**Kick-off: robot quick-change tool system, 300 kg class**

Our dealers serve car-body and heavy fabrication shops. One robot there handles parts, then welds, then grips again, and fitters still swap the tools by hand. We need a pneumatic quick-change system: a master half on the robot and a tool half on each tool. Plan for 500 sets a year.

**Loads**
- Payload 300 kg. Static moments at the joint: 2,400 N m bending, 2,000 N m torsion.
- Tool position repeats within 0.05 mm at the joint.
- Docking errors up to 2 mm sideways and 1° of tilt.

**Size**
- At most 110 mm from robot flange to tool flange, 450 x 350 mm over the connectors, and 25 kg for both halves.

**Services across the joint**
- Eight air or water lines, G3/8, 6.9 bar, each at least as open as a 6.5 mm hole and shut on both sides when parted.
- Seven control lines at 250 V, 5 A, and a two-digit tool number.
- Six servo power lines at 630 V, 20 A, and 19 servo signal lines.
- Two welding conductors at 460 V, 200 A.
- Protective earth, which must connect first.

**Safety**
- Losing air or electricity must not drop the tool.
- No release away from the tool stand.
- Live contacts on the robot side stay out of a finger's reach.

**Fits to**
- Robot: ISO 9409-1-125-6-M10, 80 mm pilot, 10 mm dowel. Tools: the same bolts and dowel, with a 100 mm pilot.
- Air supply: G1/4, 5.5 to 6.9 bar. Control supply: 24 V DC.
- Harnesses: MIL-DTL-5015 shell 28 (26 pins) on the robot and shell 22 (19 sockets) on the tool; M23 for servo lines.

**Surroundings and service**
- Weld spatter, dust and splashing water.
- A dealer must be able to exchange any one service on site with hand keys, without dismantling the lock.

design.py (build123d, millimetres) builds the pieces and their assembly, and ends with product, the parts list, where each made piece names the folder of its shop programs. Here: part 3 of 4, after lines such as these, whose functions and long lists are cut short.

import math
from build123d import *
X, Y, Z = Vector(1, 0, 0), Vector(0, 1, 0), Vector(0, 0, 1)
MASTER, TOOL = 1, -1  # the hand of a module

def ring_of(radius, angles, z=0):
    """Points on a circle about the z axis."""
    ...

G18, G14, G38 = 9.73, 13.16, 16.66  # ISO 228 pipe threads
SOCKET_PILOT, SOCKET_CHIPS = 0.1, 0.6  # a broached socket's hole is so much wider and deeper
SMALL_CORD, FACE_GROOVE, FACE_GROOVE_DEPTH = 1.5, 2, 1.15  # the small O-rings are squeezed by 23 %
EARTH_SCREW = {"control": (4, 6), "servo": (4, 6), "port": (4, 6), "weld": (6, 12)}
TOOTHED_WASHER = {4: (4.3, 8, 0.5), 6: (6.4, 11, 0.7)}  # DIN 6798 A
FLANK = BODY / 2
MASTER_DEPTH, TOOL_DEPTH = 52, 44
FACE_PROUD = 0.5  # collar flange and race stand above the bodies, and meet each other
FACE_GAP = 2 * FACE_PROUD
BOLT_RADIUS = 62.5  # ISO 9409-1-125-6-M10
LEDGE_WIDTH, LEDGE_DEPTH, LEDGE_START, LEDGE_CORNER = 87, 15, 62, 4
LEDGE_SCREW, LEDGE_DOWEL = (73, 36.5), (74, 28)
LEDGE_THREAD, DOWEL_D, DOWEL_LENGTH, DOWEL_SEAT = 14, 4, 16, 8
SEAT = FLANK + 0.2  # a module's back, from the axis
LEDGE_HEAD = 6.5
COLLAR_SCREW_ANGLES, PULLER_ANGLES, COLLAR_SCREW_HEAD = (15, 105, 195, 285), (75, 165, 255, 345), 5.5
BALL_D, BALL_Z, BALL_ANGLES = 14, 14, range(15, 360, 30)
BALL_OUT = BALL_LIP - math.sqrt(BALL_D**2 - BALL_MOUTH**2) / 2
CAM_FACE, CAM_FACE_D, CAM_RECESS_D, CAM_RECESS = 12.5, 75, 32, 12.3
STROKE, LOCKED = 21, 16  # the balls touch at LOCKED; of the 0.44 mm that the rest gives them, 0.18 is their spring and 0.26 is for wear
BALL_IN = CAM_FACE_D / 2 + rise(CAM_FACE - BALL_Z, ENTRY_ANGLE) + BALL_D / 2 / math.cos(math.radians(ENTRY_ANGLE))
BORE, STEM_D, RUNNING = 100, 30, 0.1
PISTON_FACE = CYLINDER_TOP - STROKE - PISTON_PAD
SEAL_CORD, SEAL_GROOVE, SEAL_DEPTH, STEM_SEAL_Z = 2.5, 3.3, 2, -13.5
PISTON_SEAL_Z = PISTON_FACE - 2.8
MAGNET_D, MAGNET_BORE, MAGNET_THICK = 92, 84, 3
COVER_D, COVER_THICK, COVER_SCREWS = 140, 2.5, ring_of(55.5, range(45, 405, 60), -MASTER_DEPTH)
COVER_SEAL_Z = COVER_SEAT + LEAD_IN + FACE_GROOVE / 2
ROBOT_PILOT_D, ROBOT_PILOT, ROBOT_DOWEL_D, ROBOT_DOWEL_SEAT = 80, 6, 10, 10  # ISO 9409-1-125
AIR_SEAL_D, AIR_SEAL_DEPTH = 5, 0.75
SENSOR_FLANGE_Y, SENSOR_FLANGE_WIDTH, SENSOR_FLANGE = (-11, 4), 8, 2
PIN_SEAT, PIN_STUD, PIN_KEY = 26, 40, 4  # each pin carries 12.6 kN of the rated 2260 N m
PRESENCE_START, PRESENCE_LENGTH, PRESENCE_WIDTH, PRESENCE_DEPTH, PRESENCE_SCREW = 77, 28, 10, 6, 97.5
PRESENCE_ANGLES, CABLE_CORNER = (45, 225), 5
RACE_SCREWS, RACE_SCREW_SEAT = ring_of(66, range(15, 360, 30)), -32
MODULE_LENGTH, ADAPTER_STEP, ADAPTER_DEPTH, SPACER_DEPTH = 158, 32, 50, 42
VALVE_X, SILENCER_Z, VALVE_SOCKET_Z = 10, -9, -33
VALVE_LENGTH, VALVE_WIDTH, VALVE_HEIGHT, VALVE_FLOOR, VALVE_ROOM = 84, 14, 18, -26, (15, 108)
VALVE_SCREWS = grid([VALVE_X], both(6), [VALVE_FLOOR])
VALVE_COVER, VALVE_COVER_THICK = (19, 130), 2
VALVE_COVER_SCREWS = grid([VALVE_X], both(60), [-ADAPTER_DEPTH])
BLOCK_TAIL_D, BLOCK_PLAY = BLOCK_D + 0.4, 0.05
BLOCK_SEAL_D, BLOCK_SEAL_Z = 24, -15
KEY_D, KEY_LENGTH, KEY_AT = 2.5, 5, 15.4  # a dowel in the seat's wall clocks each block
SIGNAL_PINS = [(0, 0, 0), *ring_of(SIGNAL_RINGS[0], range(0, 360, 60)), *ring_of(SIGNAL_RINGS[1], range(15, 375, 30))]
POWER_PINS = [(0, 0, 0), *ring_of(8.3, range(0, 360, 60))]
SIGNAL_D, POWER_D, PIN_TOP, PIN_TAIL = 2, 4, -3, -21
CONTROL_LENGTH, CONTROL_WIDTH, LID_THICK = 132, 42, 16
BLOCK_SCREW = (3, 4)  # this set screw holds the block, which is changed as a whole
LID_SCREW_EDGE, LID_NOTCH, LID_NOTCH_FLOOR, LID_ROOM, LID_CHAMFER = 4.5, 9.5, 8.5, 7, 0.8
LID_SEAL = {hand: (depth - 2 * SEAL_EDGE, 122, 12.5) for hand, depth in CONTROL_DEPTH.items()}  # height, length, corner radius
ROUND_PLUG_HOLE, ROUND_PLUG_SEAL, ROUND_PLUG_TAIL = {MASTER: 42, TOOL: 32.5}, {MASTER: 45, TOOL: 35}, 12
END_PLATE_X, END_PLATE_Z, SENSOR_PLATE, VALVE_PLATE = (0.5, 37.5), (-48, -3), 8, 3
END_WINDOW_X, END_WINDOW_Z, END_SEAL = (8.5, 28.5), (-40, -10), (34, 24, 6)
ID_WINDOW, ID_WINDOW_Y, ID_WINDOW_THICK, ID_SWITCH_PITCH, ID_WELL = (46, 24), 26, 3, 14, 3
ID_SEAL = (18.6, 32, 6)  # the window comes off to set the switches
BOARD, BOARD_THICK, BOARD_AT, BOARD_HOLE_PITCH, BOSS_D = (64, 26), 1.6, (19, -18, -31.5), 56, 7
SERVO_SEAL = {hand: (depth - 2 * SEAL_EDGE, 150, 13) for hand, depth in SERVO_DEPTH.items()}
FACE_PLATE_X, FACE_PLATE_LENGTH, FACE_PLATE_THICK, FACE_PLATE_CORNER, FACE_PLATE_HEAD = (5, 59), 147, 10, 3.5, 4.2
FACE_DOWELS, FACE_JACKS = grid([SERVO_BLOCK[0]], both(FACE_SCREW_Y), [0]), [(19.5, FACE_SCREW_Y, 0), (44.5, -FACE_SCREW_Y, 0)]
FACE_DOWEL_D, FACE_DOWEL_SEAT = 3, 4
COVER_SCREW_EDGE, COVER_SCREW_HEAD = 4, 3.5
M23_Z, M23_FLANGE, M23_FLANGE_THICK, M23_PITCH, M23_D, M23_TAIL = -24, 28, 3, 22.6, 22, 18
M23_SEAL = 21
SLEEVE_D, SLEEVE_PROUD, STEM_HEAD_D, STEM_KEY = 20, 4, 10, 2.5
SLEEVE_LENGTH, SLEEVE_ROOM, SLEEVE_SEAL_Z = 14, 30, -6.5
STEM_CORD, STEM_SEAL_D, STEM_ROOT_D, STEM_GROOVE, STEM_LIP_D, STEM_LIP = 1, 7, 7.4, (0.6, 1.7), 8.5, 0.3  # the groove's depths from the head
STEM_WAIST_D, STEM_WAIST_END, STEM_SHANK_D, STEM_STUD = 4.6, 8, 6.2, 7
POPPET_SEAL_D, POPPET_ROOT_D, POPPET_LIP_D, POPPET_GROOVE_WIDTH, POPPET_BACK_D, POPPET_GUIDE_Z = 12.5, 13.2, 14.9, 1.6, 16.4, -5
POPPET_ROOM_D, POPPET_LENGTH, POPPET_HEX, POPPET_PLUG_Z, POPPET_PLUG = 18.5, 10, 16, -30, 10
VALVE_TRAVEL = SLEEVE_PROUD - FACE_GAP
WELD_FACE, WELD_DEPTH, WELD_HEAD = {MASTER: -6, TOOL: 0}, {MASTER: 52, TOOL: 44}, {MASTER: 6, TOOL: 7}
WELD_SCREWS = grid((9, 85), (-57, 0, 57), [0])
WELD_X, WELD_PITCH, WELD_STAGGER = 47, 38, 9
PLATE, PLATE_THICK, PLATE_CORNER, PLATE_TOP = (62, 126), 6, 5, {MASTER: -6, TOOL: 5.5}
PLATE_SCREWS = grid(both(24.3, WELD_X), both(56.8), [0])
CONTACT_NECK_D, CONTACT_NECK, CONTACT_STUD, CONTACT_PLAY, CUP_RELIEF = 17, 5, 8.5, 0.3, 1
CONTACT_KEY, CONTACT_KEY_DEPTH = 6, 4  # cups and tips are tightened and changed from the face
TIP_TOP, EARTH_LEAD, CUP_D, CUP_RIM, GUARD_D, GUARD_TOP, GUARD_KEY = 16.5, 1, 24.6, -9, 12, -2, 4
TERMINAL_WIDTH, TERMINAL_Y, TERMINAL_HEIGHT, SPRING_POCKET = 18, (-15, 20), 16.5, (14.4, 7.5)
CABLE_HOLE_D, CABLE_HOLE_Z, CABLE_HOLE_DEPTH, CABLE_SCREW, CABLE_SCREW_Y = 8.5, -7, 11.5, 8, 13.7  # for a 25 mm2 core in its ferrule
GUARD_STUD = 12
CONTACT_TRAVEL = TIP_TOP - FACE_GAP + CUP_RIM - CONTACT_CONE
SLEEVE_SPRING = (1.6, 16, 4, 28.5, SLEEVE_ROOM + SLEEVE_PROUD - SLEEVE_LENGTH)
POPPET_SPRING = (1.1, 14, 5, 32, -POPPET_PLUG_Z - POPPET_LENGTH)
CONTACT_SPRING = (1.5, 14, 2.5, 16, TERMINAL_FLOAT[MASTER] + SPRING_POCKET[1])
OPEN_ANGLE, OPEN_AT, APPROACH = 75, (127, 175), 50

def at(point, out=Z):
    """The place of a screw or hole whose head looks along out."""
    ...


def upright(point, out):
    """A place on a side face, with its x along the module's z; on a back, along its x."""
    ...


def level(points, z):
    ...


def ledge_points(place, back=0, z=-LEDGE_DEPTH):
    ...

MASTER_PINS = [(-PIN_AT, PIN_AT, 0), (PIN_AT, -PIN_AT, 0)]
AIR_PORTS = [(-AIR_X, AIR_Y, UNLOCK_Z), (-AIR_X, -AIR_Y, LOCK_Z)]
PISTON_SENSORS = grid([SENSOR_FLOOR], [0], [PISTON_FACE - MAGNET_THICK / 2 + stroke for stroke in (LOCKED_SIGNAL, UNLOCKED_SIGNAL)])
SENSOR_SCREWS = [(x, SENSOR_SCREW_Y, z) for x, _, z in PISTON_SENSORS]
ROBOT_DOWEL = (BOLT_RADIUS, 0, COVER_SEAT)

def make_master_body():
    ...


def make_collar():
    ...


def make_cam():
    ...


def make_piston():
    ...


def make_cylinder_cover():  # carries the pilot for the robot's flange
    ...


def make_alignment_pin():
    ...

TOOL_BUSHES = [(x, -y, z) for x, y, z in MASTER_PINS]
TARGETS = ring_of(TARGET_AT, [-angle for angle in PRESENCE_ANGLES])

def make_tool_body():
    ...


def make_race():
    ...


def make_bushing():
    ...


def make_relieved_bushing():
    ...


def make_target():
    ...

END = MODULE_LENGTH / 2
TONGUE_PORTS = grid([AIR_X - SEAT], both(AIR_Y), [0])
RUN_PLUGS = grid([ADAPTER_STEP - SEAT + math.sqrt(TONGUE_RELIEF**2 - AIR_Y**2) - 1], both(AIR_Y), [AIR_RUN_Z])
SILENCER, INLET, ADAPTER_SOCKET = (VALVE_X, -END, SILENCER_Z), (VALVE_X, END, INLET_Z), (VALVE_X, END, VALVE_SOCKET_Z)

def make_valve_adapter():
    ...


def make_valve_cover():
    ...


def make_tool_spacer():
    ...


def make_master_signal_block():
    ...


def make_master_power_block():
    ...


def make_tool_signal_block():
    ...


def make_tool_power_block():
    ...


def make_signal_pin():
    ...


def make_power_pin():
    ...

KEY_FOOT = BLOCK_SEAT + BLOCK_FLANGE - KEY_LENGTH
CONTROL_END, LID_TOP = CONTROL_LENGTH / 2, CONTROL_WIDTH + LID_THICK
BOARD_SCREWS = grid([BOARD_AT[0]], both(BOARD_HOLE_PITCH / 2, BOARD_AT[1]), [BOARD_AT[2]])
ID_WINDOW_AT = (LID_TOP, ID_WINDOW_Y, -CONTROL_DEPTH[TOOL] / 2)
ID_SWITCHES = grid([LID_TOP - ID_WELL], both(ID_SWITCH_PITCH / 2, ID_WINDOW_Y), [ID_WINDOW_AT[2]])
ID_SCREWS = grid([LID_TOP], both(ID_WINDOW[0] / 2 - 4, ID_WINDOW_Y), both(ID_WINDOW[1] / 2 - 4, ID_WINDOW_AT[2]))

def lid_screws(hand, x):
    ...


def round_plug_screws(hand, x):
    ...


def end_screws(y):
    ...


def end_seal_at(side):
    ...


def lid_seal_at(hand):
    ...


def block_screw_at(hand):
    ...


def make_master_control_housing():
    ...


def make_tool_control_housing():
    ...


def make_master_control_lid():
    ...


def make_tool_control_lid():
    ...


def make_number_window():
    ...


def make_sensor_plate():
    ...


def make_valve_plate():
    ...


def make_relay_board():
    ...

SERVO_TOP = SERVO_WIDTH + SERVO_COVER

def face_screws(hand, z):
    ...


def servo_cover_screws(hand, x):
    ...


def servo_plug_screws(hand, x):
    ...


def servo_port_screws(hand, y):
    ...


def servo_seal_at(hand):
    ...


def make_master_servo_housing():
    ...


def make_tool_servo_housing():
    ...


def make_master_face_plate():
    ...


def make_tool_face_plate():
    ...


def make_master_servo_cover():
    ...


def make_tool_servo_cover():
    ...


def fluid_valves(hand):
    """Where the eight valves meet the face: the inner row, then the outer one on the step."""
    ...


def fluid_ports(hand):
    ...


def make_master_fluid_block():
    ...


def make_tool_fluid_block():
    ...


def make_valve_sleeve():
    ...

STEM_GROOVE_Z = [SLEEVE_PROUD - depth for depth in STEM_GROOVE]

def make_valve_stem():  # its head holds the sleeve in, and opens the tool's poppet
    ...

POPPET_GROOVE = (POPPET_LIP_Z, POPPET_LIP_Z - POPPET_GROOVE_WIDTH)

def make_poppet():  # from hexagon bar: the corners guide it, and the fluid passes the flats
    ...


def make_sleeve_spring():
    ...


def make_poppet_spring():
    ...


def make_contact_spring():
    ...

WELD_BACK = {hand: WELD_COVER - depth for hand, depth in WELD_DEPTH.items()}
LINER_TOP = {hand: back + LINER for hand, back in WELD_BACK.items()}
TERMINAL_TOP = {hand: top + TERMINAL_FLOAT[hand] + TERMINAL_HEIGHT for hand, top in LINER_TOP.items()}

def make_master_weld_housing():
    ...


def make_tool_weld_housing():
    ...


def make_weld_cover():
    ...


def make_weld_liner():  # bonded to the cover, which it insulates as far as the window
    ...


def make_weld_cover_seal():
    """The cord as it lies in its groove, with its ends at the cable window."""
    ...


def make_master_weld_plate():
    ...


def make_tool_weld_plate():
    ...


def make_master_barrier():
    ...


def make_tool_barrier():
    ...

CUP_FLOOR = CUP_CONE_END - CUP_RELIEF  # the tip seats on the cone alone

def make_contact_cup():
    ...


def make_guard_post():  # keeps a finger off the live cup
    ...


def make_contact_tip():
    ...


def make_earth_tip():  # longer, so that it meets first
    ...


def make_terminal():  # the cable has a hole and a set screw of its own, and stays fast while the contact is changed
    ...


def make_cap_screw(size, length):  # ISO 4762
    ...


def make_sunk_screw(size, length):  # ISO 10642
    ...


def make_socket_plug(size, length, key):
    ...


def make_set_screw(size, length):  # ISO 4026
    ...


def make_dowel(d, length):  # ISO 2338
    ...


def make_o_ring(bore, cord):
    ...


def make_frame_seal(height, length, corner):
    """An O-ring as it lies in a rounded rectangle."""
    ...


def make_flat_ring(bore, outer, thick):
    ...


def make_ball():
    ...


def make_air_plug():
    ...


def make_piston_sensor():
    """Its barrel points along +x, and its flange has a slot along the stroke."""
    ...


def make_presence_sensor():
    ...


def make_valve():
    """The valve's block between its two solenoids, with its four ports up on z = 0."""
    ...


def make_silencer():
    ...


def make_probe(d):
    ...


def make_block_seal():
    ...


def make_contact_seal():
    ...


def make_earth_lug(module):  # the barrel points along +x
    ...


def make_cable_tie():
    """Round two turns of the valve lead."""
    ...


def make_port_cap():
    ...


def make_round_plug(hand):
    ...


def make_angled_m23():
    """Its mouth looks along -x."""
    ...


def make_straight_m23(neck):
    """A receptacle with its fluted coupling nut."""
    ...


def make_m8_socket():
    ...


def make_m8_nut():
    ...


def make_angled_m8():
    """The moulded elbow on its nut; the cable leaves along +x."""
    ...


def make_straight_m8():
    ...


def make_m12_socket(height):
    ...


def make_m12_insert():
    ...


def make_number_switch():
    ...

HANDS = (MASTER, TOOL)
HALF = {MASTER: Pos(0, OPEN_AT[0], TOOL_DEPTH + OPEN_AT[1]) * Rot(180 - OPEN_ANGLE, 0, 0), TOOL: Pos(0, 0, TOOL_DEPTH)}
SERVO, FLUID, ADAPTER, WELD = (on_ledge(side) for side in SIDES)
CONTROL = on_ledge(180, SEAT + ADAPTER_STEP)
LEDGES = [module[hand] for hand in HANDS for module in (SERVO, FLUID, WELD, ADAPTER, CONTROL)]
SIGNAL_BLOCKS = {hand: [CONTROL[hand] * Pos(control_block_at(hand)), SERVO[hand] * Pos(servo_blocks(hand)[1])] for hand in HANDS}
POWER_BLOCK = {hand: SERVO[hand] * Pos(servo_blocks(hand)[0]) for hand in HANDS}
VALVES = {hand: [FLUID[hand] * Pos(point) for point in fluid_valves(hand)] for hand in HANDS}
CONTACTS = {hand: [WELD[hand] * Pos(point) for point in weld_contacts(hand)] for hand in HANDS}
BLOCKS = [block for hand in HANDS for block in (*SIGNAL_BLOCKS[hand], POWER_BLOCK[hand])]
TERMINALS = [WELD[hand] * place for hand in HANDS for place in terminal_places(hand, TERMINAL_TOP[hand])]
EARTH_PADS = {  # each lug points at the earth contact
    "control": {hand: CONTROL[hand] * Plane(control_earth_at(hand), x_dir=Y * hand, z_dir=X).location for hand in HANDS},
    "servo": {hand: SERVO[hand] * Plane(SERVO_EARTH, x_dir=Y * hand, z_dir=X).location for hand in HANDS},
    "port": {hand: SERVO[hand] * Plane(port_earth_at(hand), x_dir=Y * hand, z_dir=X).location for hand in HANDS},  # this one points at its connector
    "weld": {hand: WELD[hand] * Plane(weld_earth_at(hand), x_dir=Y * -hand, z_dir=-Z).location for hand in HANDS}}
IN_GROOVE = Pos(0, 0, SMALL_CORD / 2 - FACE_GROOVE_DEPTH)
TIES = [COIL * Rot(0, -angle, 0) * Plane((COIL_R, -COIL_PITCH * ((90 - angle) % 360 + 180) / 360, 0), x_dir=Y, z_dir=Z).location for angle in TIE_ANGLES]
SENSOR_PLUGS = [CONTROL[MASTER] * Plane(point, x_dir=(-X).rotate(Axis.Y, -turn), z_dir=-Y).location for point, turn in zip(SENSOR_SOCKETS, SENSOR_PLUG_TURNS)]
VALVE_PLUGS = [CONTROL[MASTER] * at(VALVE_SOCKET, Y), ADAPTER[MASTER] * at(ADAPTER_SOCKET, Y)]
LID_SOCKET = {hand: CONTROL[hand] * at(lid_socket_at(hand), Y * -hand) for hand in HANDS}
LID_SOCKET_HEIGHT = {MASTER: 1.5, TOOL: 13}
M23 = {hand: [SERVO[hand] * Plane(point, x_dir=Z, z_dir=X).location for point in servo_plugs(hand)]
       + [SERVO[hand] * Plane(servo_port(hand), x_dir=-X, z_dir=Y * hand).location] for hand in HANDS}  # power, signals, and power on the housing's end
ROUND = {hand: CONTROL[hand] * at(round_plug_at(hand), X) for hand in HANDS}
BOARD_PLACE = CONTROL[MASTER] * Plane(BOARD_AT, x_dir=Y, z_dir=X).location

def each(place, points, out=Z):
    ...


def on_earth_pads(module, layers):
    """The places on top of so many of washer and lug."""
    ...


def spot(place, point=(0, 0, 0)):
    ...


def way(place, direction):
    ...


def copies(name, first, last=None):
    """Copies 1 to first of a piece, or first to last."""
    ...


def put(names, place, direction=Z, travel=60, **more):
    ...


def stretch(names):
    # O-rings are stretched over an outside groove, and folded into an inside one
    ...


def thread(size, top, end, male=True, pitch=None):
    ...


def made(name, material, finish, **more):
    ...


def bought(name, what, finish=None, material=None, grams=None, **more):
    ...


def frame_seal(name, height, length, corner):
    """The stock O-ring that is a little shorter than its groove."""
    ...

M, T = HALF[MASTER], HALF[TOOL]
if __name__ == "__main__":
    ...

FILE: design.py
    m3x8, m3x8_sunk, dowel = make_cap_screw(3, 8), make_sunk_screw(3, 8), make_dowel(DOWEL_D, DOWEL_LENGTH)
    ledge_screw, ball, air_plug, signal_probe, power_probe = make_cap_screw(6, 20), make_ball(), make_air_plug(), make_probe(SIGNAL_D), make_probe(POWER_D)

    def many(piece, places):
        return [place * piece for place in places]

    assembly = Compound(children=[
        T * make_tool_body(),  # Tool body-1
        T * make_race(),  # Race-1
        *many(make_cap_screw(6, 25), each(T, level(RACE_SCREWS, RACE_SCREW_SEAT), -Z)),  # Race screw
        T * Pos(TOOL_BUSHES[0]) * make_bushing(),  # Bushing-1
        T * Pos(TOOL_BUSHES[1]) * Rot(0, 0, 45) * make_relieved_bushing(),  # Relieved bushing-1
        *many(make_target(), each(T, TARGETS)),  # Target
        M * make_master_body(),  # Master body-1
        M * make_collar(),  # Collar-1
        *many(make_cap_screw(5, 20), each(M, ring_of(BOLT_RADIUS, COLLAR_SCREW_ANGLES, FACE_PROUD - COLLAR_SCREW_HEAD))),  # Collar screw
        *many(ball, each(M, ring_of(BALL_OUT, BALL_ANGLES, BALL_Z))),  # Ball
        M * make_cam(),  # Cam-1
        M * make_piston(),  # Piston-1
        M * Pos(0, 0, CAM_FACE - CAM_RECESS) * make_cap_screw(12, 25),  # Cam screw-1
        M * Pos(0, 0, PISTON_SEAL_Z) * make_o_ring(BORE - 2 * SEAL_DEPTH, SEAL_CORD),  # Piston seal-1
        M * Pos(0, 0, PISTON_FACE - MAGNET_THICK) * make_flat_ring(MAGNET_BORE, MAGNET_D, MAGNET_THICK),  # Piston magnet-1
        M * Pos(0, 0, STEM_SEAL_Z) * make_o_ring(STEM_D - 1, SEAL_CORD),  # Stem seal-1
        M * make_cylinder_cover(),  # Cylinder cover-1
        M * Pos(0, 0, COVER_SEAL_Z) * make_o_ring(99, SMALL_CORD),  # Cover seal-1
        *many(make_sunk_screw(3, 10), each(M, COVER_SCREWS, -Z)),  # Cover screw
        M * Pos(ROBOT_DOWEL) * Pos(0, 0, ROBOT_DOWEL_SEAT - 20) * make_dowel(ROBOT_DOWEL_D, 20),  # Flange dowel-1
        *many(make_alignment_pin(), each(M, MASTER_PINS)),  # Alignment pin
        *many(make_presence_sensor(), [M * Rot(0, 0, angle) for angle in PRESENCE_ANGLES]),  # Presence sensor
        *many(make_sunk_screw(3, 12), each(M, ring_of(PRESENCE_SCREW, PRESENCE_ANGLES))),  # Presence screw
        *many(make_piston_sensor(), [M * Pos(point) for point in PISTON_SENSORS]),  # Piston sensor
        *many(m3x8, each(M * Pos(-SENSOR_FLANGE, 0, 0), SENSOR_SCREWS, -X)),  # Sensor screw
        *many(air_plug, each(M, [(-FLANK, y, z) for _, y, z in AIR_PORTS], -X)),  # Air plug
        *many(make_o_ring(3, 1), each(M, level(AIR_PORTS, -LEDGE_DEPTH - AIR_SEAL_DEPTH / 2))),  # Ledge seal
        *many(dowel, [p for ledge in LEDGES for p in each(ledge, ledge_points(LEDGE_DOWEL, SEAT, -LEDGE_DEPTH - DOWEL_SEAT))]),  # Ledge dowel
        *many(ledge_screw, [p for ledge in LEDGES for p in each(ledge, ledge_points(LEDGE_SCREW, SEAT, -LEDGE_HEAD))]),  # Ledge screw

        ADAPTER[MASTER] * make_valve_adapter(),  # Valve adapter-1
        *many(air_plug, each(ADAPTER[MASTER], TONGUE_PORTS) + each(ADAPTER[MASTER], RUN_PLUGS, X)),  # Air plug
        ADAPTER[MASTER] * Pos(VALVE_X, 0, VALVE_FLOOR) * make_valve(),  # Solenoid valve-1
        *many(make_cap_screw(3, 25), each(ADAPTER[MASTER], level(VALVE_SCREWS, VALVE_FLOOR - VALVE_HEIGHT), -Z)),  # Valve screw
        ADAPTER[MASTER] * Pos(VALVE_X, 0, -ADAPTER_DEPTH - VALVE_COVER_THICK) * make_valve_cover(),  # Valve cover-1
        *many(m3x8, each(ADAPTER[MASTER], level(VALVE_COVER_SCREWS, -ADAPTER_DEPTH - VALVE_COVER_THICK), -Z)),  # Valve cover screw
        ADAPTER[MASTER] * at(SILENCER, -Y) * make_silencer(),  # Silencer-1
        ADAPTER[TOOL] * make_tool_spacer(),  # Tool spacer-1

        *many(make_master_signal_block(), SIGNAL_BLOCKS[MASTER]),  # Master signal block
        POWER_BLOCK[MASTER] * make_master_power_block(),  # Master power block-1
        *many(make_tool_signal_block(), SIGNAL_BLOCKS[TOOL]),  # Tool signal block
        POWER_BLOCK[TOOL] * make_tool_power_block(),  # Tool power block-1
        *many(make_dowel(KEY_D, KEY_LENGTH), [block * Pos(0, KEY_AT, KEY_FOOT) for block in BLOCKS]),  # Block dowel
        *many(make_o_ring(BLOCK_SEAL_D, SMALL_CORD), [block * Pos(0, 0, BLOCK_SEAL_Z) for block in BLOCKS]),  # Block tail seal
        *many(make_set_screw(*BLOCK_SCREW), [CONTROL[hand] * at(block_screw_at(hand), X) * Pos(0, 0, -BLOCK_PLAY / 2) for hand in HANDS]),  # Block screw
        *many(make_flat_ring(*TOOTHED_WASHER[4]), on_earth_pads("control", 0) + on_earth_pads("servo", 0) + on_earth_pads("port", 0)),  # Small earth washer
        *many(make_earth_lug("control"), on_earth_pads("control", 1)),  # Control earth lug
        *many(make_earth_lug("servo"), on_earth_pads("servo", 1)),  # Servo earth lug
        *many(make_earth_lug("port"), on_earth_pads("port", 1)),  # Port earth lug
        *many(make_cap_screw(*EARTH_SCREW["servo"]), on_earth_pads("control", 2) + on_earth_pads("servo", 2) + on_earth_pads("port", 2)),  # Small earth screw
        *many(signal_probe, SIGNAL_BLOCKS[MASTER]),  # Signal earth probe
        *many(signal_probe, [p for block in SIGNAL_BLOCKS[MASTER] for p in each(block, SIGNAL_PINS[1:])]),  # Signal probe
        POWER_BLOCK[MASTER] * power_probe,  # Power earth probe-1
        *many(power_probe, each(POWER_BLOCK[MASTER], POWER_PINS[1:])),  # Power probe
        *many(make_signal_pin(), [p for block in SIGNAL_BLOCKS[TOOL] for p in each(block, SIGNAL_PINS)]),  # Signal pin
        *many(make_power_pin(), each(POWER_BLOCK[TOOL], POWER_PINS)),  # Power pin
        *many(make_block_seal(), [*SIGNAL_BLOCKS[MASTER], POWER_BLOCK[MASTER]]),  # Block seal

        CONTROL[MASTER] * make_master_control_housing(),  # Master control housing-1
        CONTROL[MASTER] * make_master_control_lid(),  # Master control lid-1
        CONTROL[TOOL] * make_tool_control_housing(),  # Tool control housing-1
        CONTROL[TOOL] * make_tool_control_lid(),  # Tool control lid-1
        CONTROL[MASTER] * upright(lid_seal_at(MASTER), X) * IN_GROOVE * make_frame_seal(*LID_SEAL[MASTER]),  # Master lid seal-1
        CONTROL[TOOL] * upright(lid_seal_at(TOOL), X) * IN_GROOVE * make_frame_seal(*LID_SEAL[TOOL]),  # Tool lid seal-1
        *many(make_cap_screw(4, 16), [p for hand in HANDS for p in each(CONTROL[hand], lid_screws(hand, CONTROL_WIDTH + LID_NOTCH_FLOOR), X)]),  # Lid screw
        ROUND[MASTER] * make_round_plug(MASTER),  # Robot connector-1
        ROUND[TOOL] * make_round_plug(TOOL),  # Tool connector-1
        ROUND[MASTER] * IN_GROOVE * make_o_ring(ROUND_PLUG_SEAL[MASTER], SMALL_CORD),  # Robot connector seal-1
        ROUND[TOOL] * IN_GROOVE * make_o_ring(ROUND_PLUG_SEAL[TOOL], SMALL_CORD),  # Tool connector seal-1
        *many(m3x8, [p for hand in HANDS for p in each(CONTROL[hand], round_plug_screws(hand, LID_TOP + 3), X)]),  # Connector screw
        LID_SOCKET[MASTER] * make_m12_socket(LID_SOCKET_HEIGHT[MASTER]),  # Auxiliary socket-1
        LID_SOCKET[TOOL] * make_m12_socket(LID_SOCKET_HEIGHT[TOOL]),  # Interlock socket-1
        LID_SOCKET[TOOL] * Pos(0, 0, LID_SOCKET_HEIGHT[TOOL] - 3) * make_m12_insert(),  # Interlock insert-1
        *many(make_number_switch(), each(CONTROL[TOOL], ID_SWITCHES, X)),  # Number switch
        CONTROL[TOOL] * Plane(ID_WINDOW_AT, x_dir=Y, z_dir=X).location * make_number_window(),  # Number window-1
        CONTROL[TOOL] * upright(ID_WINDOW_AT, X) * IN_GROOVE * make_frame_seal(*ID_SEAL),  # Window seal-1
        *many(m3x8, each(CONTROL[TOOL] * Pos(ID_WINDOW_THICK, 0, 0), ID_SCREWS, X)),  # Window screw
        BOARD_PLACE * make_relay_board(),  # Relay board-1
        *many(m3x8, each(CONTROL[MASTER] * Pos(BOARD_THICK, 0, 0), BOARD_SCREWS, X)),  # Board screw
        *many(make_frame_seal(*END_SEAL), [CONTROL[MASTER] * upright(end_seal_at(side), Y * side) * IN_GROOVE for side in (-1, 1)]),  # End plate seal
        CONTROL[MASTER] * make_sensor_plate(),  # Sensor plate-1
        *many(make_cap_screw(3, 10), each(CONTROL[MASTER], end_screws(3 - CONTROL_END - SENSOR_PLATE), -Y)),  # Sensor plate screw
        CONTROL[MASTER] * make_valve_plate(),  # Valve plate-1
        *many(m3x8_sunk, each(CONTROL[MASTER], end_screws(CONTROL_END + VALVE_PLATE), Y)),  # Valve plate screw
        *many(make_m8_socket(), SENSOR_PLUGS + VALVE_PLUGS),  # Small socket
        *many(make_m8_nut(), SENSOR_PLUGS),  # Sensor plug nut
        *many(make_angled_m8(), SENSOR_PLUGS),  # Sensor plug
        *many(make_m8_nut(), VALVE_PLUGS),  # Valve plug nut
        *many(make_straight_m8(), VALVE_PLUGS),  # Valve plug
        *many(make_cable_tie(), TIES),  # Cable tie

        SERVO[MASTER] * make_master_servo_housing(),  # Master servo housing-1
        SERVO[MASTER] * make_master_face_plate(),  # Master face plate-1

        SERVO[MASTER] * make_master_servo_cover(),  # Master servo cover-1
        SERVO[TOOL] * make_tool_servo_housing(),  # Tool servo housing-1
        SERVO[TOOL] * make_tool_face_plate(),  # Tool face plate-1
        SERVO[TOOL] * make_tool_servo_cover(),  # Tool servo cover-1
        SERVO[MASTER] * upright(servo_seal_at(MASTER), X) * IN_GROOVE * make_frame_seal(*SERVO_SEAL[MASTER]),  # Master servo seal-1
        SERVO[TOOL] * upright(servo_seal_at(TOOL), X) * IN_GROOVE * make_frame_seal(*SERVO_SEAL[TOOL]),  # Tool servo seal-1
        *many(make_o_ring(M23_SEAL, SMALL_CORD), [plug * IN_GROOVE for hand in HANDS for plug in M23[hand]]),  # Flange seal
        *many(make_dowel(FACE_DOWEL_D, 10), [p for hand in HANDS for p in each(SERVO[hand], level(FACE_DOWELS, -FACE_PLATE_THICK - FACE_DOWEL_SEAT))]),  # Face plate dowel
        *many(make_cap_screw(4, 12), [p for hand in HANDS for p in each(SERVO[hand], face_screws(hand, -FACE_PLATE_HEAD))]),  # Face plate screw
        *many(make_cap_screw(3, 20), [p for hand in HANDS for p in each(SERVO[hand], servo_cover_screws(hand, SERVO_TOP - COVER_SCREW_HEAD), X)]),  # Servo cover screw
        *many(make_angled_m23(), M23[MASTER][::2]),  # Angled connector
        M23[MASTER][1] * make_angled_m23(),  # Angled signal connector-1
        *many(make_straight_m23(23), M23[TOOL][::2]),  # Power connector
        M23[TOOL][1] * make_straight_m23(12),  # Signal connector-1
        *many(make_cap_screw(2.5, 8), [p for hand in HANDS for p in each(SERVO[hand], servo_plug_screws(hand, SERVO_TOP + M23_FLANGE_THICK), X) + each(SERVO[hand], servo_port_screws(hand, END + M23_FLANGE_THICK), Y * hand)]),  # Flange screw

        FLUID[MASTER] * make_master_fluid_block(),  # Master fluid block-1
        *many(make_valve_sleeve(), VALVES[MASTER]),  # Valve sleeve
        *many(make_valve_stem(), VALVES[MASTER]),  # Valve stem
        *many(make_sleeve_spring(), [valve * Pos(0, 0, -SLEEVE_ROOM) for valve in VALVES[MASTER]]),  # Sleeve spring
        *many(make_o_ring(17.5, SMALL_CORD), [valve * Pos(0, 0, SLEEVE_SEAL_Z) for valve in VALVES[MASTER]]),  # Sleeve seal
        *many(make_o_ring(15, SMALL_CORD), [valve * Pos(0, 0, SLEEVE_PROUD) * IN_GROOVE for valve in VALVES[MASTER]]),  # Face seal
        *many(make_o_ring(STEM_SEAL_D, STEM_CORD), [valve * Pos(0, 0, sum(STEM_GROOVE_Z) / 2) for valve in VALVES[MASTER]]),  # Stem head seal
        FLUID[TOOL] * make_tool_fluid_block(),  # Tool fluid block-1
        *many(make_poppet(), VALVES[TOOL]),  # Poppet
        *many(make_o_ring(POPPET_SEAL_D, SMALL_CORD), [valve * Pos(0, 0, sum(POPPET_GROOVE) / 2) for valve in VALVES[TOOL]]),  # Poppet seal
        *many(make_poppet_spring(), [valve * Pos(0, 0, POPPET_PLUG_Z) for valve in VALVES[TOOL]]),  # Poppet spring
        *many(make_socket_plug(20, POPPET_PLUG, 10), [valve * at((0, 0, POPPET_PLUG_Z - POPPET_PLUG), -Z) for valve in VALVES[TOOL]]),  # Valve screw plug
        *many(make_port_cap(), [p for hand in HANDS for p in each(FLUID[hand], fluid_ports(hand), X)]),  # Port cap

        WELD[MASTER] * make_master_weld_housing(),  # Master weld housing-1
        WELD[TOOL] * make_tool_weld_housing(),  # Tool weld housing-1
        *many(make_weld_cover(), [WELD[hand] * Pos(0, 0, WELD_BACK[hand]) for hand in HANDS]),  # Weld cover
        *many(make_weld_cover_seal(), [WELD[hand] * Pos(WELD_X, 0, WELD_BACK[hand] + FACE_GROOVE_DEPTH - SMALL_CORD / 2) * Rot(0, 0, 90 * (1 - hand)) for hand in HANDS]),  # Weld cover seal
        *many(make_weld_liner(), [WELD[hand] * Pos(WELD_X, 0, WELD_BACK[hand]) * Rot(0, 0, 90 * (1 - hand)) for hand in HANDS]),  # Weld liner
        *many(make_flat_ring(*TOOTHED_WASHER[6]), on_earth_pads("weld", 0)),  # Earth washer
        *many(make_earth_lug("weld"), on_earth_pads("weld", 1)),  # Earth lug
        *many(make_cap_screw(*EARTH_SCREW["weld"]), on_earth_pads("weld", 2)),  # Earth screw
        *many(make_cap_screw(6, 40), each(WELD[MASTER], level(WELD_SCREWS, WELD_FACE[MASTER] - WELD_HEAD[MASTER]))),  # Master weld screw
        *many(make_cap_screw(6, 35), each(WELD[TOOL], level(WELD_SCREWS, WELD_FACE[TOOL] - WELD_HEAD[TOOL]))),  # Tool weld screw
        WELD[MASTER] * make_master_barrier(),  # Master barrier-1
        WELD[TOOL] * make_tool_barrier(),  # Tool barrier-1
        WELD[MASTER] * make_master_weld_plate(),  # Master weld plate-1
        WELD[TOOL] * make_tool_weld_plate(),  # Tool weld plate-1
        *many(make_sunk_screw(5, 12), [p for hand in HANDS for p in each(WELD[hand], level(PLATE_SCREWS, PLATE_TOP[hand]))]),  # Plate screw
        *many(make_contact_cup(), CONTACTS[MASTER]),  # Contact cup
        *many(make_guard_post(), CONTACTS[MASTER]),  # Guard post
        *many(make_contact_spring(), [contact * Pos(0, 0, LINER_TOP[MASTER]) for contact in CONTACTS[MASTER]]),  # Contact spring
        *many(make_contact_tip(), CONTACTS[TOOL][::2]),  # Contact tip
        CONTACTS[TOOL][1] * make_earth_tip(),  # Earth tip-1
        *many(make_contact_seal(), [contact * Pos(0, 0, PLATE_TOP[TOOL]) for contact in CONTACTS[TOOL]]),  # Contact seal
        *many(make_terminal(), TERMINALS),  # Terminal
        *many(make_socket_plug(8, CABLE_SCREW, 4), [terminal * at((0, CABLE_SCREW_Y, -TERMINAL_HEIGHT), -Z) for terminal in TERMINALS]),  # Cable screw
    ])

    GREY, BRIGHT, GOLD, RUBBER = "#6f6573 hard anodised aluminium", "stainless steel", "gold", "black rubber"
    HARD, SOFT, STEEL, PLAIN, WIRE = "aluminium 7075-T6", "aluminium 6061-T6", "stainless steel 420", "stainless steel 303", "stainless steel 304"
    BLUED, OLIVE = "#8fa9cf zinc steel", "#6b665a plated aluminium"
    pieces = {
        **made("Master body", HARD, GREY), **made("Tool body", HARD, GREY), **made("Piston", HARD, GREY), **made("Cylinder cover", HARD, GREY),
        **made("Collar", STEEL, BRIGHT), **made("Cam", STEEL, BRIGHT), **made("Race", STEEL, BRIGHT), **made("Bushing", STEEL, BRIGHT),
        **made("Relieved bushing", STEEL, BRIGHT), **made("Alignment pin", STEEL, BRIGHT), **made("Target", "free-cutting steel 11SMnPb30", "zinc steel"),
        **{key: value for name in ("Valve adapter", "Valve cover", "Tool spacer", "Master control housing", "Master control lid", "Tool control housing",
                                   "Tool control lid", "Sensor plate", "Valve plate", "Master servo housing", "Master face plate", "Master servo cover",
                                   "Tool servo housing", "Tool face plate", "Tool servo cover", "Master weld housing",
                                   "Tool weld housing", "Weld cover") for key, value in made(name, SOFT, GREY).items()},
        **made("Number window", "acrylic", "clear"), **made("Relay board", "FR4", "green plastic"),
        **made("Master signal block", "phenolic laminate", "#4a4044 plastic"), **made("Master power block", "phenolic laminate", "#4a4044 plastic"),
        **made("Tool signal block", "phenolic laminate", "#8a7468 plastic"), **made("Tool power block", "phenolic laminate", "#8a7468 plastic"),
        **made("Signal pin", "brass C260", GOLD), **made("Power pin", "brass C360", GOLD),
        **made("Master fluid block", PLAIN, BRIGHT), **made("Tool fluid block", PLAIN, BRIGHT), **made("Valve sleeve", PLAIN, BRIGHT),
        **made("Valve stem", PLAIN, BRIGHT), **made("Poppet", PLAIN, BRIGHT),
        **made("Sleeve spring", WIRE, BRIGHT), **made("Poppet spring", WIRE, BRIGHT), **made("Contact spring", WIRE, BRIGHT),
        **made("Master weld plate", "phenolic laminate", "#d3dccb plastic"), **made("Tool weld plate", "phenolic laminate", "#d3dccb plastic"),
        **made("Master barrier", "phenolic laminate", "#68848a plastic"), **made("Tool barrier", "phenolic laminate", "#68848a plastic"),
        **made("Weld liner", "phenolic laminate", "#68848a plastic"),
        **made("Contact cup", "copper", "silver", threads=[thread(10, TERMINAL_TOP[MASTER], TERMINAL_TOP[MASTER] - CONTACT_STUD, pitch=1),
                                                           thread(5, CUP_FLOOR - CONTACT_KEY_DEPTH - SOCKET_CHIPS, TERMINAL_TOP[MASTER] - CONTACT_STUD, False)]),
        **made("Contact tip", "copper", "silver", threads=[thread(10, TERMINAL_TOP[TOOL], TERMINAL_TOP[TOOL] - CONTACT_STUD, pitch=1)]),
        **made("Earth tip", "copper", "silver", threads=[thread(10, TERMINAL_TOP[TOOL], TERMINAL_TOP[TOOL] - CONTACT_STUD, pitch=1)]),
        **made("Terminal", "brass C360", "silver", threads=[
            thread(10, 0, SPRING_POCKET[1] - TERMINAL_HEIGHT, False, 1),
            {**thread(8, 0, 0, False), "from": [0, CABLE_SCREW_Y, -TERMINAL_HEIGHT], "to": [0, CABLE_SCREW_Y, CABLE_HOLE_Z]}]),
        **made("Guard post", "acetal (POM)", "#efe8c4 plastic", threads=[thread(5, CUP_FLOOR, CUP_FLOOR - GUARD_STUD)]),
        **bought("Ball", "BALL 14", BRIGHT),
        **bought("Race screw", "ISO4762 M6x25"), **bought("Collar screw", "ISO4762 M5x20", "zinc steel"), **bought("Cam screw", "ISO4762 M12x25", "zinc steel"),
        **bought("Cover screw", "ISO10642 M3x10"), **bought("Presence screw", "ISO10642 M3x12"), **bought("Ledge screw", "ISO4762 M6x20", BLUED),
        **bought("Valve screw", "ISO4762 M3x25"), **bought("Valve cover screw", "ISO4762 M3x8"), **bought("Lid screw", "ISO4762 M4x16", "zinc steel"),
        **bought("Connector screw", "ISO4762 M3x8", "zinc steel"), **bought("Window screw", "ISO4762 M3x8"), **bought("Board screw", "ISO4762 M3x8"),
        **bought("Sensor plate screw", "ISO4762 M3x10"), **bought("Valve plate screw", "ISO10642 M3x8"),
        **bought("Face plate screw", "ISO4762 M4x12", "blackened steel"), **bought("Servo cover screw", "ISO4762 M3x20", "blackened steel"),
        **bought("Flange screw", "ISO4762 M2.5x8", BRIGHT),
        **bought("Master weld screw", "ISO4762 M6x40", BLUED), **bought("Tool weld screw", "ISO4762 M6x35", BLUED),
        **bought("Plate screw", "ISO10642 M5x12", "blackened steel"), **bought("Sensor screw", "ISO4762 M3x8"), **bought("Block screw", "ISO4026 M3x4"),
        **bought("Earth screw", "ISO4762 M6x12"), **bought("Small earth screw", "ISO4762 M4x6"),
        **bought("Earth washer", "DIN 6798 A toothed washer 6.4", BRIGHT, "stainless steel", 0.3),
        **bought("Small earth washer", "DIN 6798 A toothed washer 4.3", BRIGHT, "stainless steel", 0.1),
        **bought("Earth lug", "DIN 46234 ring terminal 6-16", "tin", "copper", 4), **bought("Servo earth lug", "DIN 46234 ring terminal 4-6", "tin", "copper", 1.4),
        **bought("Control earth lug", "DIN 46234 ring terminal 4-2.5", "tin", "copper", 0.7),
        **bought("Port earth lug", "DIN 46234 ring terminal 4-2.5", "tin", "copper", 0.7),
        **bought("Flange dowel", "ISO2338 10x20"), **bought("Ledge dowel", "ISO2338 4x16"), **bought("Face plate dowel", "ISO2338 3x10"),
        **bought("Block dowel", "ISO2338 2.5x5"),
        **{key: value for name, size in (("Piston seal", "96x2.5"), ("Stem seal", "29x2.5"), ("Cover seal", "99x1.5"), ("Ledge seal", "3x1"), ("Sleeve seal", "17.5x1.5"),
                                         ("Face seal", "15x1.5"), ("Stem head seal", "7x1"), ("Poppet seal", "12.5x1.5"), ("Block tail seal", "24x1.5"),
                                         ("Robot connector seal", "45x1.5"), ("Tool connector seal", "35x1.5"), ("Flange seal", "21x1.5"))
           for key, value in bought(name, f"ORING {size}", RUBBER, "rubber NBR").items()},
        **frame_seal("Master lid seal", *LID_SEAL[MASTER]), **frame_seal("Tool lid seal", *LID_SEAL[TOOL]), **frame_seal("End plate seal", *END_SEAL),
        **frame_seal("Master servo seal", *SERVO_SEAL[MASTER]), **frame_seal("Tool servo seal", *SERVO_SEAL[TOOL]), **frame_seal("Window seal", *ID_SEAL),
        **bought("Block seal", "V-ring 26 x 34", RUBBER, "rubber NBR", 3), **bought("Contact seal", "V-ring 23 x 33", RUBBER, "rubber NBR", 1.5),
        **bought("Weld cover seal", "round cord of 1.5 mm, cut to 341 mm", RUBBER, "rubber NBR", 0.7),
        **bought("Air plug", "sealing expander plug 3 mm", BRIGHT, "stainless steel", 0.2),
        **bought("Piston sensor", "magnetic cylinder sensor PNP 24 V, 6 mm barrel with slotted flange", "black plastic", "PBT", 3),
        **bought("Piston magnet", "plastic-bonded ferrite magnet ring 92 x 84 x 3", "black plastic", "ferrite", 12),
        **bought("Presence sensor", "flat inductive sensor PNP 24 V, normally closed, 3 mm range", "#66606a plastic", "PBT", 5),
        **bought("Solenoid valve", "4/2 double-solenoid air valve 24 V 1 W, with base gasket", "black plastic", "aluminium", 65),
        **bought("Silencer", "sintered bronze silencer G1/8", "#c79a62 bronze", "bronze", 9, threads=[thread(G18, 0, -6)]),
        **bought("Signal probe", "spring contact probe 2.2 mm, 5 A 250 V", GOLD, "brass", 0.6),
        **bought("Power probe", "spring contact probe 4.2 mm, 20 A 630 V", GOLD, "brass", 2.4),
        **bought("Signal earth probe", "first-mate spring contact probe 2.2 mm, 5 A 250 V", GOLD, "brass", 0.6),
        **bought("Power earth probe", "first-mate spring contact probe 4.2 mm, 20 A 630 V", GOLD, "brass", 2.4),
        **bought("Robot connector", "MIL-DTL-5015 receptacle, shell 28, 26 pins", OLIVE, "aluminium", 85),
        **bought("Tool connector", "MIL-DTL-5015 receptacle, shell 22, 19 sockets", OLIVE, "aluminium", 55),
        **bought("Auxiliary socket", "M12 flush receptacle, 4 poles, IP67", "brass", "brass", 9, threads=[thread(12, 0, -6, pitch=1)]),
        **bought("Interlock socket", "M12 panel receptacle, 4 poles, IP67", "nickel", "brass", 18, threads=[thread(12, 0, -6, pitch=1)]),
        **bought("Interlock insert", "M12 panel receptacle, 4 poles, IP67", "#e0b830 plastic", "PA6", 1),
        **bought("Number switch", "BCD rotary switch, 10 places, M8 bush", "black plastic", "PA6", 2, threads=[thread(8, 0, -5)]),
        **bought("Small socket", "M8 panel receptacle, 3 poles, IP67", "nickel", "brass", 5, threads=[thread(8, 0, -6), thread(8, 9, 3.5)]),
        **bought("Sensor plug nut", "M8 angled cable plug, 3 poles", "nickel", "brass", 3, threads=[thread(8, 9, 3.5, False)]),
        **bought("Sensor plug", "M8 angled cable plug, 3 poles", "#f0d030 plastic", "TPU", 3),
        **bought("Valve plug nut", "M8 straight cable plug, 3 poles", "nickel", "brass", 3, threads=[thread(8, 9, 3.5, False)]),
        **bought("Valve plug", "M8 straight cable plug, 3 poles", "#f0d030 plastic", "TPU", 2),
        **bought("Angled connector", "M23 power angled flange receptacle, 8 poles", "nickel", "zinc", 95),
        **bought("Angled signal connector", "M23 signal angled flange receptacle, 19 poles", "nickel", "zinc", 95),
        **bought("Power connector", "M23 power flange receptacle with coupling nut, 8 poles", "nickel", "zinc", 90),
        **bought("Signal connector", "M23 signal flange receptacle with coupling nut, 19 poles", "nickel", "zinc", 70),
        **bought("Valve screw plug", "DIN 906 socket plug M20 x 1.5, with sealant", BRIGHT, "stainless steel", 19, threads=[thread(20, 0, -POPPET_PLUG)]),
        **bought("Port cap", "tapered protective plug for G3/8", "#d8363a plastic", "LDPE", 1),
        **bought("Cable screw", "socket set screw M8 x 1 x 8", BRIGHT, "stainless steel", 2.5, threads=[thread(8, 0, -CABLE_SCREW)]),
        **bought("Cable tie", "cable tie 2.5 mm", "white plastic", "PA6", 0.1),
    }
    pieces["Alignment pin"]["threads"] = [thread(10, -PIN_SEAT, -PIN_STUD)]
    pieces["Valve stem"]["threads"] = [thread(5, -SLEEVE_ROOM, -SLEEVE_ROOM - STEM_STUD)]
    pieces["Master body"]["threads"] = [{**thread(10, 0, 0, False), "from": [x, y, -PIN_SEAT - 1], "to": [x, y, -PIN_STUD - 2.5]} for x, y, _ in MASTER_PINS]
    pieces["Master fluid block"]["threads"] = [{**thread(5, 0, 0, False), "from": [x, y, z - SLEEVE_ROOM], "to": [x, y, z - SLEEVE_ROOM - STEM_STUD - 1.5]}
                                               for x, y, z in fluid_valves(MASTER)]

    BALLS, EIGHT, THREE = range(1, len(BALL_ANGLES) + 1), range(1, 9), range(1, 4)
    CONTACTS_OF = {  # the control block's, the servo signal block's and the power block's
        MASTER: [["Signal earth probe-1", *copies("Signal probe", 18)], ["Signal earth probe-2", *copies("Signal probe", 19, 36)],
                 ["Power earth probe-1", *copies("Power probe", 6)]],
        TOOL: [copies("Signal pin", 19), copies("Signal pin", 20, 38), copies("Power pin", 7)]}
    BLOCKS_OF = {hand: [*copies(f"{half} signal block", 2), f"{half} power block-1"] for hand, half in zip(HANDS, ("Master", "Tool"))}
    bodies = {
        "tool": ["Tool body-1"],
        "master": ["Master body-1", "Collar-1", *copies("Collar screw", 4), "Stem seal-1", "Cylinder cover-1", "Cover seal-1", *copies("Cover screw", 6),
                   "Flange dowel-1", *copies("Alignment pin", 2), *copies("Presence sensor", 2), *copies("Presence screw", 2), *copies("Piston sensor", 2),
                   *copies("Air plug", 6), *copies("Ledge seal", 2), *copies("Ledge dowel", 10), *copies("Ledge screw", 10),
                   "Valve adapter-1", "Solenoid valve-1", *copies("Valve screw", 2), "Valve cover-1", *copies("Valve cover screw", 2), "Silencer-1",
                   *copies("Master signal block", 2), "Master power block-1", *copies("Block dowel", 3), *copies("Block seal", 3),
                   *[name for contacts in CONTACTS_OF[MASTER] for name in contacts],
                   "Master control housing-1", "Master control lid-1", *copies("Lid screw", 4), "Robot connector-1", *copies("Connector screw", 4),
                   "Auxiliary socket-1", "Relay board-1", *copies("Board screw", 2), "Sensor plate-1", *copies("Sensor plate screw", 4), "Valve plate-1",
                   *copies("Valve plate screw", 4), *copies("Small socket", 6), *copies("Sensor plug nut", 4), *copies("Sensor plug", 4),
                   *copies("Valve plug nut", 2), *copies("Valve plug", 2),
                   "Master servo housing-1", "Master face plate-1", "Master servo cover-1", *copies("Face plate dowel", 2), *copies("Face plate screw", 6),
                   *copies("Servo cover screw", 4), *copies("Angled connector", 2), "Angled signal connector-1", *copies("Flange screw", 12),
                   "Master fluid block-1", *copies("Valve stem", 8), *copies("Sleeve spring", 8), *copies("Stem head seal", 8), *copies("Port cap", 8),
                   "Master weld housing-1", "Weld cover-1", *copies("Master weld screw", 6), "Master barrier-1", "Master weld plate-1",
                   *copies("Plate screw", 4), *copies("Contact spring", 3), "Weld liner-1", "Earth washer-1", "Earth lug-1", "Earth screw-1",
                   *copies("Sensor screw", 2), *copies("Cable tie", 2), "Block screw-1", *copies("Block tail seal", 3), "Master lid seal-1",
                   "Robot connector seal-1", *copies("End plate seal", 2), "Master servo seal-1", *copies("Flange seal", 3), "Weld cover seal-1",
                   "Control earth lug-1", "Servo earth lug-1", "Port earth lug-1",
                   *[f"Small earth {name}-{k}" for name in ("washer", "screw") for k in (1, 3, 5)]],
        "piston": ["Piston-1", "Cam-1", "Cam screw-1", "Piston seal-1", "Piston magnet-1"],
        **{f"ball {k}": [f"Ball-{k}"] for k in BALLS},
        **{f"sleeve {k}": [f"Valve sleeve-{k}", f"Sleeve seal-{k}", f"Face seal-{k}"] for k in EIGHT},
        **{f"poppet {k}": [f"Poppet-{k}", f"Poppet seal-{k}"] for k in EIGHT},
        **{f"contact {k}": [f"Contact cup-{k}", f"Guard post-{k}", f"Terminal-{k}", f"Cable screw-{k}"] for k in THREE},
    }

    tips = ["Contact tip-1", "Earth tip-1", "Contact tip-2"]
    ledge_of = [f"{name}-1" for half, control in (("Master body", "Valve adapter"), ("Tool body", "Tool spacer")) for name in [half] * 8 + [control] * 2]
    pressed = [
        ("Bushing-1", "Tool body-1"), ("Relieved bushing-1", "Tool body-1"), ("Flange dowel-1", "Master body-1"), *zip(copies("Ledge dowel", 20), ledge_of),
        *zip(copies("Block dowel", 6), [f"{half} {module} housing-1" for half in ("Master", "Tool") for module in ("control", "servo", "servo")]),
        *zip(copies("Air plug", 6), ["Master body-1"] * 2 + ["Valve adapter-1"] * 4),  # they are expanded in their holes
        *zip(copies("Face plate dowel", 4), ["Master servo housing-1"] * 2 + ["Tool servo housing-1"] * 2),
        *zip(copies("Port cap", 16), ["Master fluid block-1"] * 8 + ["Tool fluid block-1"] * 8),  # pushed into the threads by hand
        *zip(copies("Block seal", 3) + copies("Contact seal", 3), BLOCKS_OF[MASTER] + tips),  # they hold by their own stretch
        ("Interlock insert-1", "Interlock socket-1"),  # one unit as bought
    ]
    bonded = [
        *zip(copies("Target", 2), ["Tool body-1"] * 2), ("Piston magnet-1", "Piston-1"), *zip(copies("Weld liner", 2), copies("Weld cover", 2)),
        *zip(copies("Face seal", 8), copies("Valve sleeve", 8)),
        *zip(copies("Stem head seal", 8), copies("Valve stem", 8)), *zip(copies("Poppet seal", 8), copies("Poppet", 8)),
        *[(name, block) for hand in HANDS for block, contacts in zip(BLOCKS_OF[hand], CONTACTS_OF[hand]) for name in contacts],
    ]
    # The number window is acrylic, and comes off for setting: its screws go in dry.
    # Stems, alignment pins and all other screws that carry no current go in with threadlocker, which seals their threads, and which no join lists
    # The valve cover is bedded in sealant, which no join lists either; its screws carry its earth, and go in dry

    # No joint links the halves: the robot carries the master on any path, and holds it
    HOVER = FACE_GAP + APPROACH
    half_angle = math.radians(OPEN_ANGLE / 2)
    SWING_AT = [0, (OPEN_AT[0] + (OPEN_AT[1] - HOVER) / math.tan(half_angle)) / 2, TOOL_DEPTH + (OPEN_AT[1] + HOVER - OPEN_AT[0] / math.tan(half_angle)) / 2]
    contact_travel = [CONTACT_TRAVEL, CONTACT_TRAVEL + EARTH_LEAD, CONTACT_TRAVEL]

    def slide(name, on, place, axis, span, point=(0, 0, 0), **more):
        return {"name": name, "type": "slide", "on": on, "moves": name, "at": spot(place, point), "axis": way(place, axis), "range": list(span), **more}

    joints = [
        {"name": "robot", "type": "turn-slide", "on": "tool", "moves": "master", "at": SWING_AT, "axis": [0, 0, -1], "about": [1, 0, 0],
         "range": {"slide": [0, APPROACH], "turn": [0, OPEN_ANGLE]}, "after": {"robot.turn": OPEN_ANGLE}, "hosted": True},
        {**slide("lock", "master", M, Z, (0, STROKE)), "moves": "piston"},
        *[slide(f"ball {k}", "master", M * Rot(0, 0, angle), X, (BALL_IN - BALL_OUT, 0), (BALL_OUT, 0, BALL_Z)) for k, angle in zip(BALLS, BALL_ANGLES)],
        *[slide(f"sleeve {k}", "master", valve, -Z, (0, VALVE_TRAVEL)) for k, valve in zip(EIGHT, VALVES[MASTER])],
        *[slide(f"poppet {k}", "tool", valve, -Z, (0, VALVE_TRAVEL)) for k, valve in zip(EIGHT, VALVES[TOOL])],
        *[slide(f"contact {k}", "master", contact, -Z, (0, travel)) for k, contact, travel in zip(THREE, CONTACTS[MASTER], contact_travel)],
    ]
    followers = [
        *[{"joint": f"ball {k}", "between": [f"Ball-{k}", "Cam-1"], "toward": -1} for k in BALLS],  # no spring: only the race pushes them in
        *[{"joint": f"sleeve {k}", "between": [f"Valve sleeve-{k}", "Tool fluid block-1"], "toward": -1} for k in EIGHT],
        *[{"joint": f"poppet {k}", "between": [f"Poppet-{k}", f"Valve stem-{k}"], "toward": -1} for k in EIGHT],
        *[{"joint": f"contact {k}", "between": [f"Contact cup-{k}", tip], "toward": -1} for k, tip in zip(THREE, tips)],
    ]
    stops = [
        {"joint": "lock", "at": 0, "between": ["Piston-1", "Cylinder cover-1"]}, {"joint": "lock", "at": STROKE, "between": ["Piston-1", "Master body-1"]},
    ]

    def spring(name, fixed, moving, place, foot, length):
        return {"copy": name, "from": [fixed, spot(place, (0, 0, foot))], "to": [moving, spot(place, (0, 0, foot + length))]}

    springs = [
        *[spring(f"Sleeve spring-{k}", "master", f"sleeve {k}", valve, -SLEEVE_ROOM, SLEEVE_SPRING[-1]) for k, valve in zip(EIGHT, VALVES[MASTER])],
        *[spring(f"Poppet spring-{k}", "tool", f"poppet {k}", valve, POPPET_PLUG_Z, POPPET_SPRING[-1]) for k, valve in zip(EIGHT, VALVES[TOOL])],
        *[spring(f"Contact spring-{k}", "master", f"contact {k}", contact, LINER_TOP[MASTER], CONTACT_SPRING[-1])
          for k, contact in zip(THREE, CONTACTS[MASTER])],
    ]

    def nth(hand, name, count):
        """The master's or the tool half's share of a piece's copies."""
        return copies(name, 1 + count * (hand == TOOL), count * (1 + (hand == TOOL)))

    def filled_block(hand, k):
        steps = [{"put": [BLOCKS_OF[hand][k]]}, put(CONTACTS_OF[hand][k], HALF[hand], Z, 30), stretch(nth(hand, "Block tail seal", 3)[k])]
        return {"group": BLOCKS_OF[hand][k], "steps": steps}

    def earthed(hand, module, lug):
        size, k = ("Earth", 1) if module == "weld" else ("Small earth", 1 + 2 * ("control", "servo", "port").index(module))
        washer, screw = (f"{size} {name}-{k + (hand == TOOL)}" for name in ("washer", "screw"))
        return [put(name, EARTH_PADS[module][hand], Z, 70) for name in (washer, nth(hand, lug, 1), screw)]

    def servo_steps(hand, half):
        place, plugs = SERVO[hand], ["Angled connector-1", "Angled signal connector-1"] if hand == MASTER else ["Power connector-1", "Signal connector-1"]
        steps = [{"put": [f"{half} servo housing-1"]}, *earthed(hand, "servo", "Servo earth lug"), *earthed(hand, "port", "Port earth lug"),
                 put(nth(hand, "Block dowel", 3)[1:], place), *[put(f"@{block}", place) for block in BLOCKS_OF[hand][1:]],
                 put(nth(hand, "Face plate dowel", 2), place), put(f"{half} face plate-1", place), put(nth(hand, "Face plate screw", 6), place),
                 put(f"{half} servo seal-1", place, X), put(f"{half} servo cover-1", place, X), put(nth(hand, "Servo cover screw", 4), place, X),
                 put(nth(hand, "Flange seal", 3)[:2], place, X), put(plugs, place, X),
                 *[{"put": [name for k, name in enumerate(nth(hand, "Flange screw", 12)[:8]) if k // 2 % 2 == (side > 0)],
                    "path": [way(place, X * 8.1), way(place, Y * 9 * side), way(place, X * 50)]} for side in (-1, 1)],
                 put(nth(hand, "Flange seal", 3)[2], place, Y * hand),
                 put("Angled connector-2" if hand == MASTER else "Power connector-2", place, Y * hand),
                 *[{"put": nth(hand, "Flange screw", 12)[8 + (side > 0)::2],
                    "path": [way(place, Y * 8.1 * hand), way(place, Z * 9 * side), way(place, Y * 50 * hand)]} for side in (-1, 1)]]
        if hand == MASTER:
            steps += [put(copies("Block seal", 2, 3), place)]
        return [filled_block(hand, 1), filled_block(hand, 2), {"group": f"{half} servo", "steps": steps}]

    def control_steps(hand, half):
        place, plug = CONTROL[hand], "Robot connector" if hand == MASTER else "Tool connector"
        steps = [{"put": [f"{half} control housing-1"]}, *earthed(hand, "control", "Control earth lug"),
                 put(nth(hand, "Block dowel", 3)[0], place), put(f"@{BLOCKS_OF[hand][0]}", place), put(nth(hand, "Block screw", 1), place, X)]
        if hand == MASTER:
            steps += [put("Block seal-1", place), put("Relay board-1", place, X), put(copies("Board screw", 2), place, X),
                      put("End plate seal-1", place, -Y), put("Sensor plate-1", place, -Y), put(copies("Sensor plate screw", 4), place, -Y),
                      put(copies("Small socket", 4), place, -Y), put("End plate seal-2", place, Y), put("Valve plate-1", place, Y),
                      put(copies("Valve plate screw", 4), place, Y), put("Small socket-5", place, Y)]
        steps += [put(f"{half} lid seal-1", place, X), put(f"{half} control lid-1", place, X), put(nth(hand, "Lid screw", 4), place, X),
                  put(f"{plug} seal-1", place, X), put(f"{plug}-1", place, X), put(nth(hand, "Connector screw", 4), place, X)]
        if hand == MASTER:
            steps += [put("Auxiliary socket-1", place, -Y)]
        else:
            steps += [put(["Interlock socket-1", "Interlock insert-1"], place, Y), put(copies("Number switch", 2), place, X), put("Window seal-1", place, X),
                      put("Number window-1", place, X), put(copies("Window screw", 4), place, X)]
        return [filled_block(hand, 0), {"group": f"{half} control", "steps": steps}]

    def weld_steps(hand, half):
        place = WELD[hand]
        steps = [{"put": [f"{half} weld housing-1"]}, put(f"{half} barrier-1", place, -Z), put(nth(hand, "Terminal", 3), place, -Z),
                 put(nth(hand, "Cable screw", 3), place, -Z), *earthed(hand, "weld", "Earth lug")]
        steps += [put(copies("Contact spring", 3), place, -Z)] * (hand == MASTER)
        steps += [put(nth(hand, "Weld cover seal", 1), place, -Z)]
        cover = {"group": f"{half} weld cover", "steps": [{"put": nth(hand, "Weld cover", 1)}, put(nth(hand, "Weld liner", 1), place)]}
        steps += [put(f"@{half} weld cover", place, -Z), put(copies(f"{half} weld screw", 6), place),
                  put(f"{half} weld plate-1", place), put(nth(hand, "Plate screw", 4), place), put(copies("Contact cup", 3) if hand == MASTER else tips, place),
                  put(copies("Guard post" if hand == MASTER else "Contact seal", 3), place)]
        return [cover, {"group": f"{half} weld", "steps": steps}]

    def mount(hand, modules):
        steps, first = [], 10 * (hand == TOOL)
        for k, module in enumerate(modules):
            pair = first + 2 * k + 1, first + 2 * k + 2
            steps += [put(copies("Ledge dowel", *pair), HALF[hand]), put(module, HALF[hand], Z, 90), put(copies("Ledge screw", *pair), HALF[hand])]
        return steps

    order = [
        *[{"group": f"sleeve {k}", "steps": [{"put": [f"Valve sleeve-{k}"]}, stretch(f"Sleeve seal-{k}"), put(f"Face seal-{k}", M)]} for k in EIGHT],
        *[{"group": f"stem {k}", "steps": [{"put": [f"Valve stem-{k}"]}, stretch(f"Stem head seal-{k}")]} for k in EIGHT],
        *[{"group": f"poppet {k}", "steps": [{"put": [f"Poppet-{k}"]}, stretch(f"Poppet seal-{k}")]} for k in EIGHT],
        {"group": "Master fluid", "steps": [{"put": ["Master fluid block-1"]}, put(copies("Sleeve spring", 8), M), put([f"@sleeve {k}" for k in EIGHT], M),
                                            put([f"@stem {k}" for k in EIGHT], M), put(copies("Port cap", 8), FLUID[MASTER], X)]},
        {"group": "Tool fluid", "steps": [{"put": ["Tool fluid block-1"]}, put([f"@poppet {k}" for k in EIGHT], T, -Z), put(copies("Poppet spring", 8), T, -Z),
                                          put(copies("Valve screw plug", 8), T, -Z), put(copies("Port cap", 9, 16), FLUID[TOOL], X)]},
        *[step for hand, half in zip(HANDS, ("Master", "Tool")) for module in (servo_steps, control_steps, weld_steps) for step in module(hand, half)],
        {"group": "adapter", "steps": [
            {"put": ["Valve adapter-1"]}, put(copies("Air plug", 3, 4), M), put(copies("Air plug", 5, 6), ADAPTER[MASTER], X), put("Solenoid valve-1", M, -Z),
            put(copies("Valve screw", 2), M, -Z), put("Small socket-6", ADAPTER[MASTER], Y), put("Valve cover-1", M, -Z),
            put(copies("Valve cover screw", 2), M, -Z), put("Silencer-1", ADAPTER[MASTER], -Y)]},
        {"group": "piston", "steps": [{"put": ["Piston-1"]}, put("Piston magnet-1", M), stretch("Piston seal-1")]},
        {"group": "cover", "steps": [{"put": ["Cylinder cover-1"]}, stretch("Cover seal-1")]},
        {"group": "master half", "steps": [
            {"put": ["Master body-1"]}, put(copies("Air plug", 2), M, -X), stretch("Stem seal-1"), put("@piston", M, -Z), put("Collar-1", M),
            put(copies("Collar screw", 4), M),
            *[{"put": [f"Ball-{k}"], "path": [way(M * Rot(0, 0, angle), X * -BALL_D), way(M, Z * 40)]} for k, angle in zip(BALLS, BALL_ANGLES)],
            put("Cam-1", M), put("Cam screw-1", M), put("Flange dowel-1", M, -Z), put("@cover", M, -Z), put(copies("Cover screw", 6), M, -Z),
            put(copies("Alignment pin", 2), M), put(copies("Presence sensor", 2), M), put(copies("Presence screw", 2), M), put(copies("Piston sensor", 2), M, -X),
            put(copies("Sensor screw", 2), M, -X), put(copies("Ledge seal", 2), M),
            *mount(MASTER, ["@Master servo", "@Master fluid", "@Master weld", "@adapter", "@Master control"]),
            *[put([f"Sensor plug nut-{k}", f"Sensor plug-{k}"], M, Y, 30) for k in range(1, 5)],
            *[put([f"Valve plug nut-{k}", f"Valve plug-{k}"], M, -Y, 30) for k in (1, 2)], {"put": copies("Cable tie", 2), "in_place": "tied"}]},
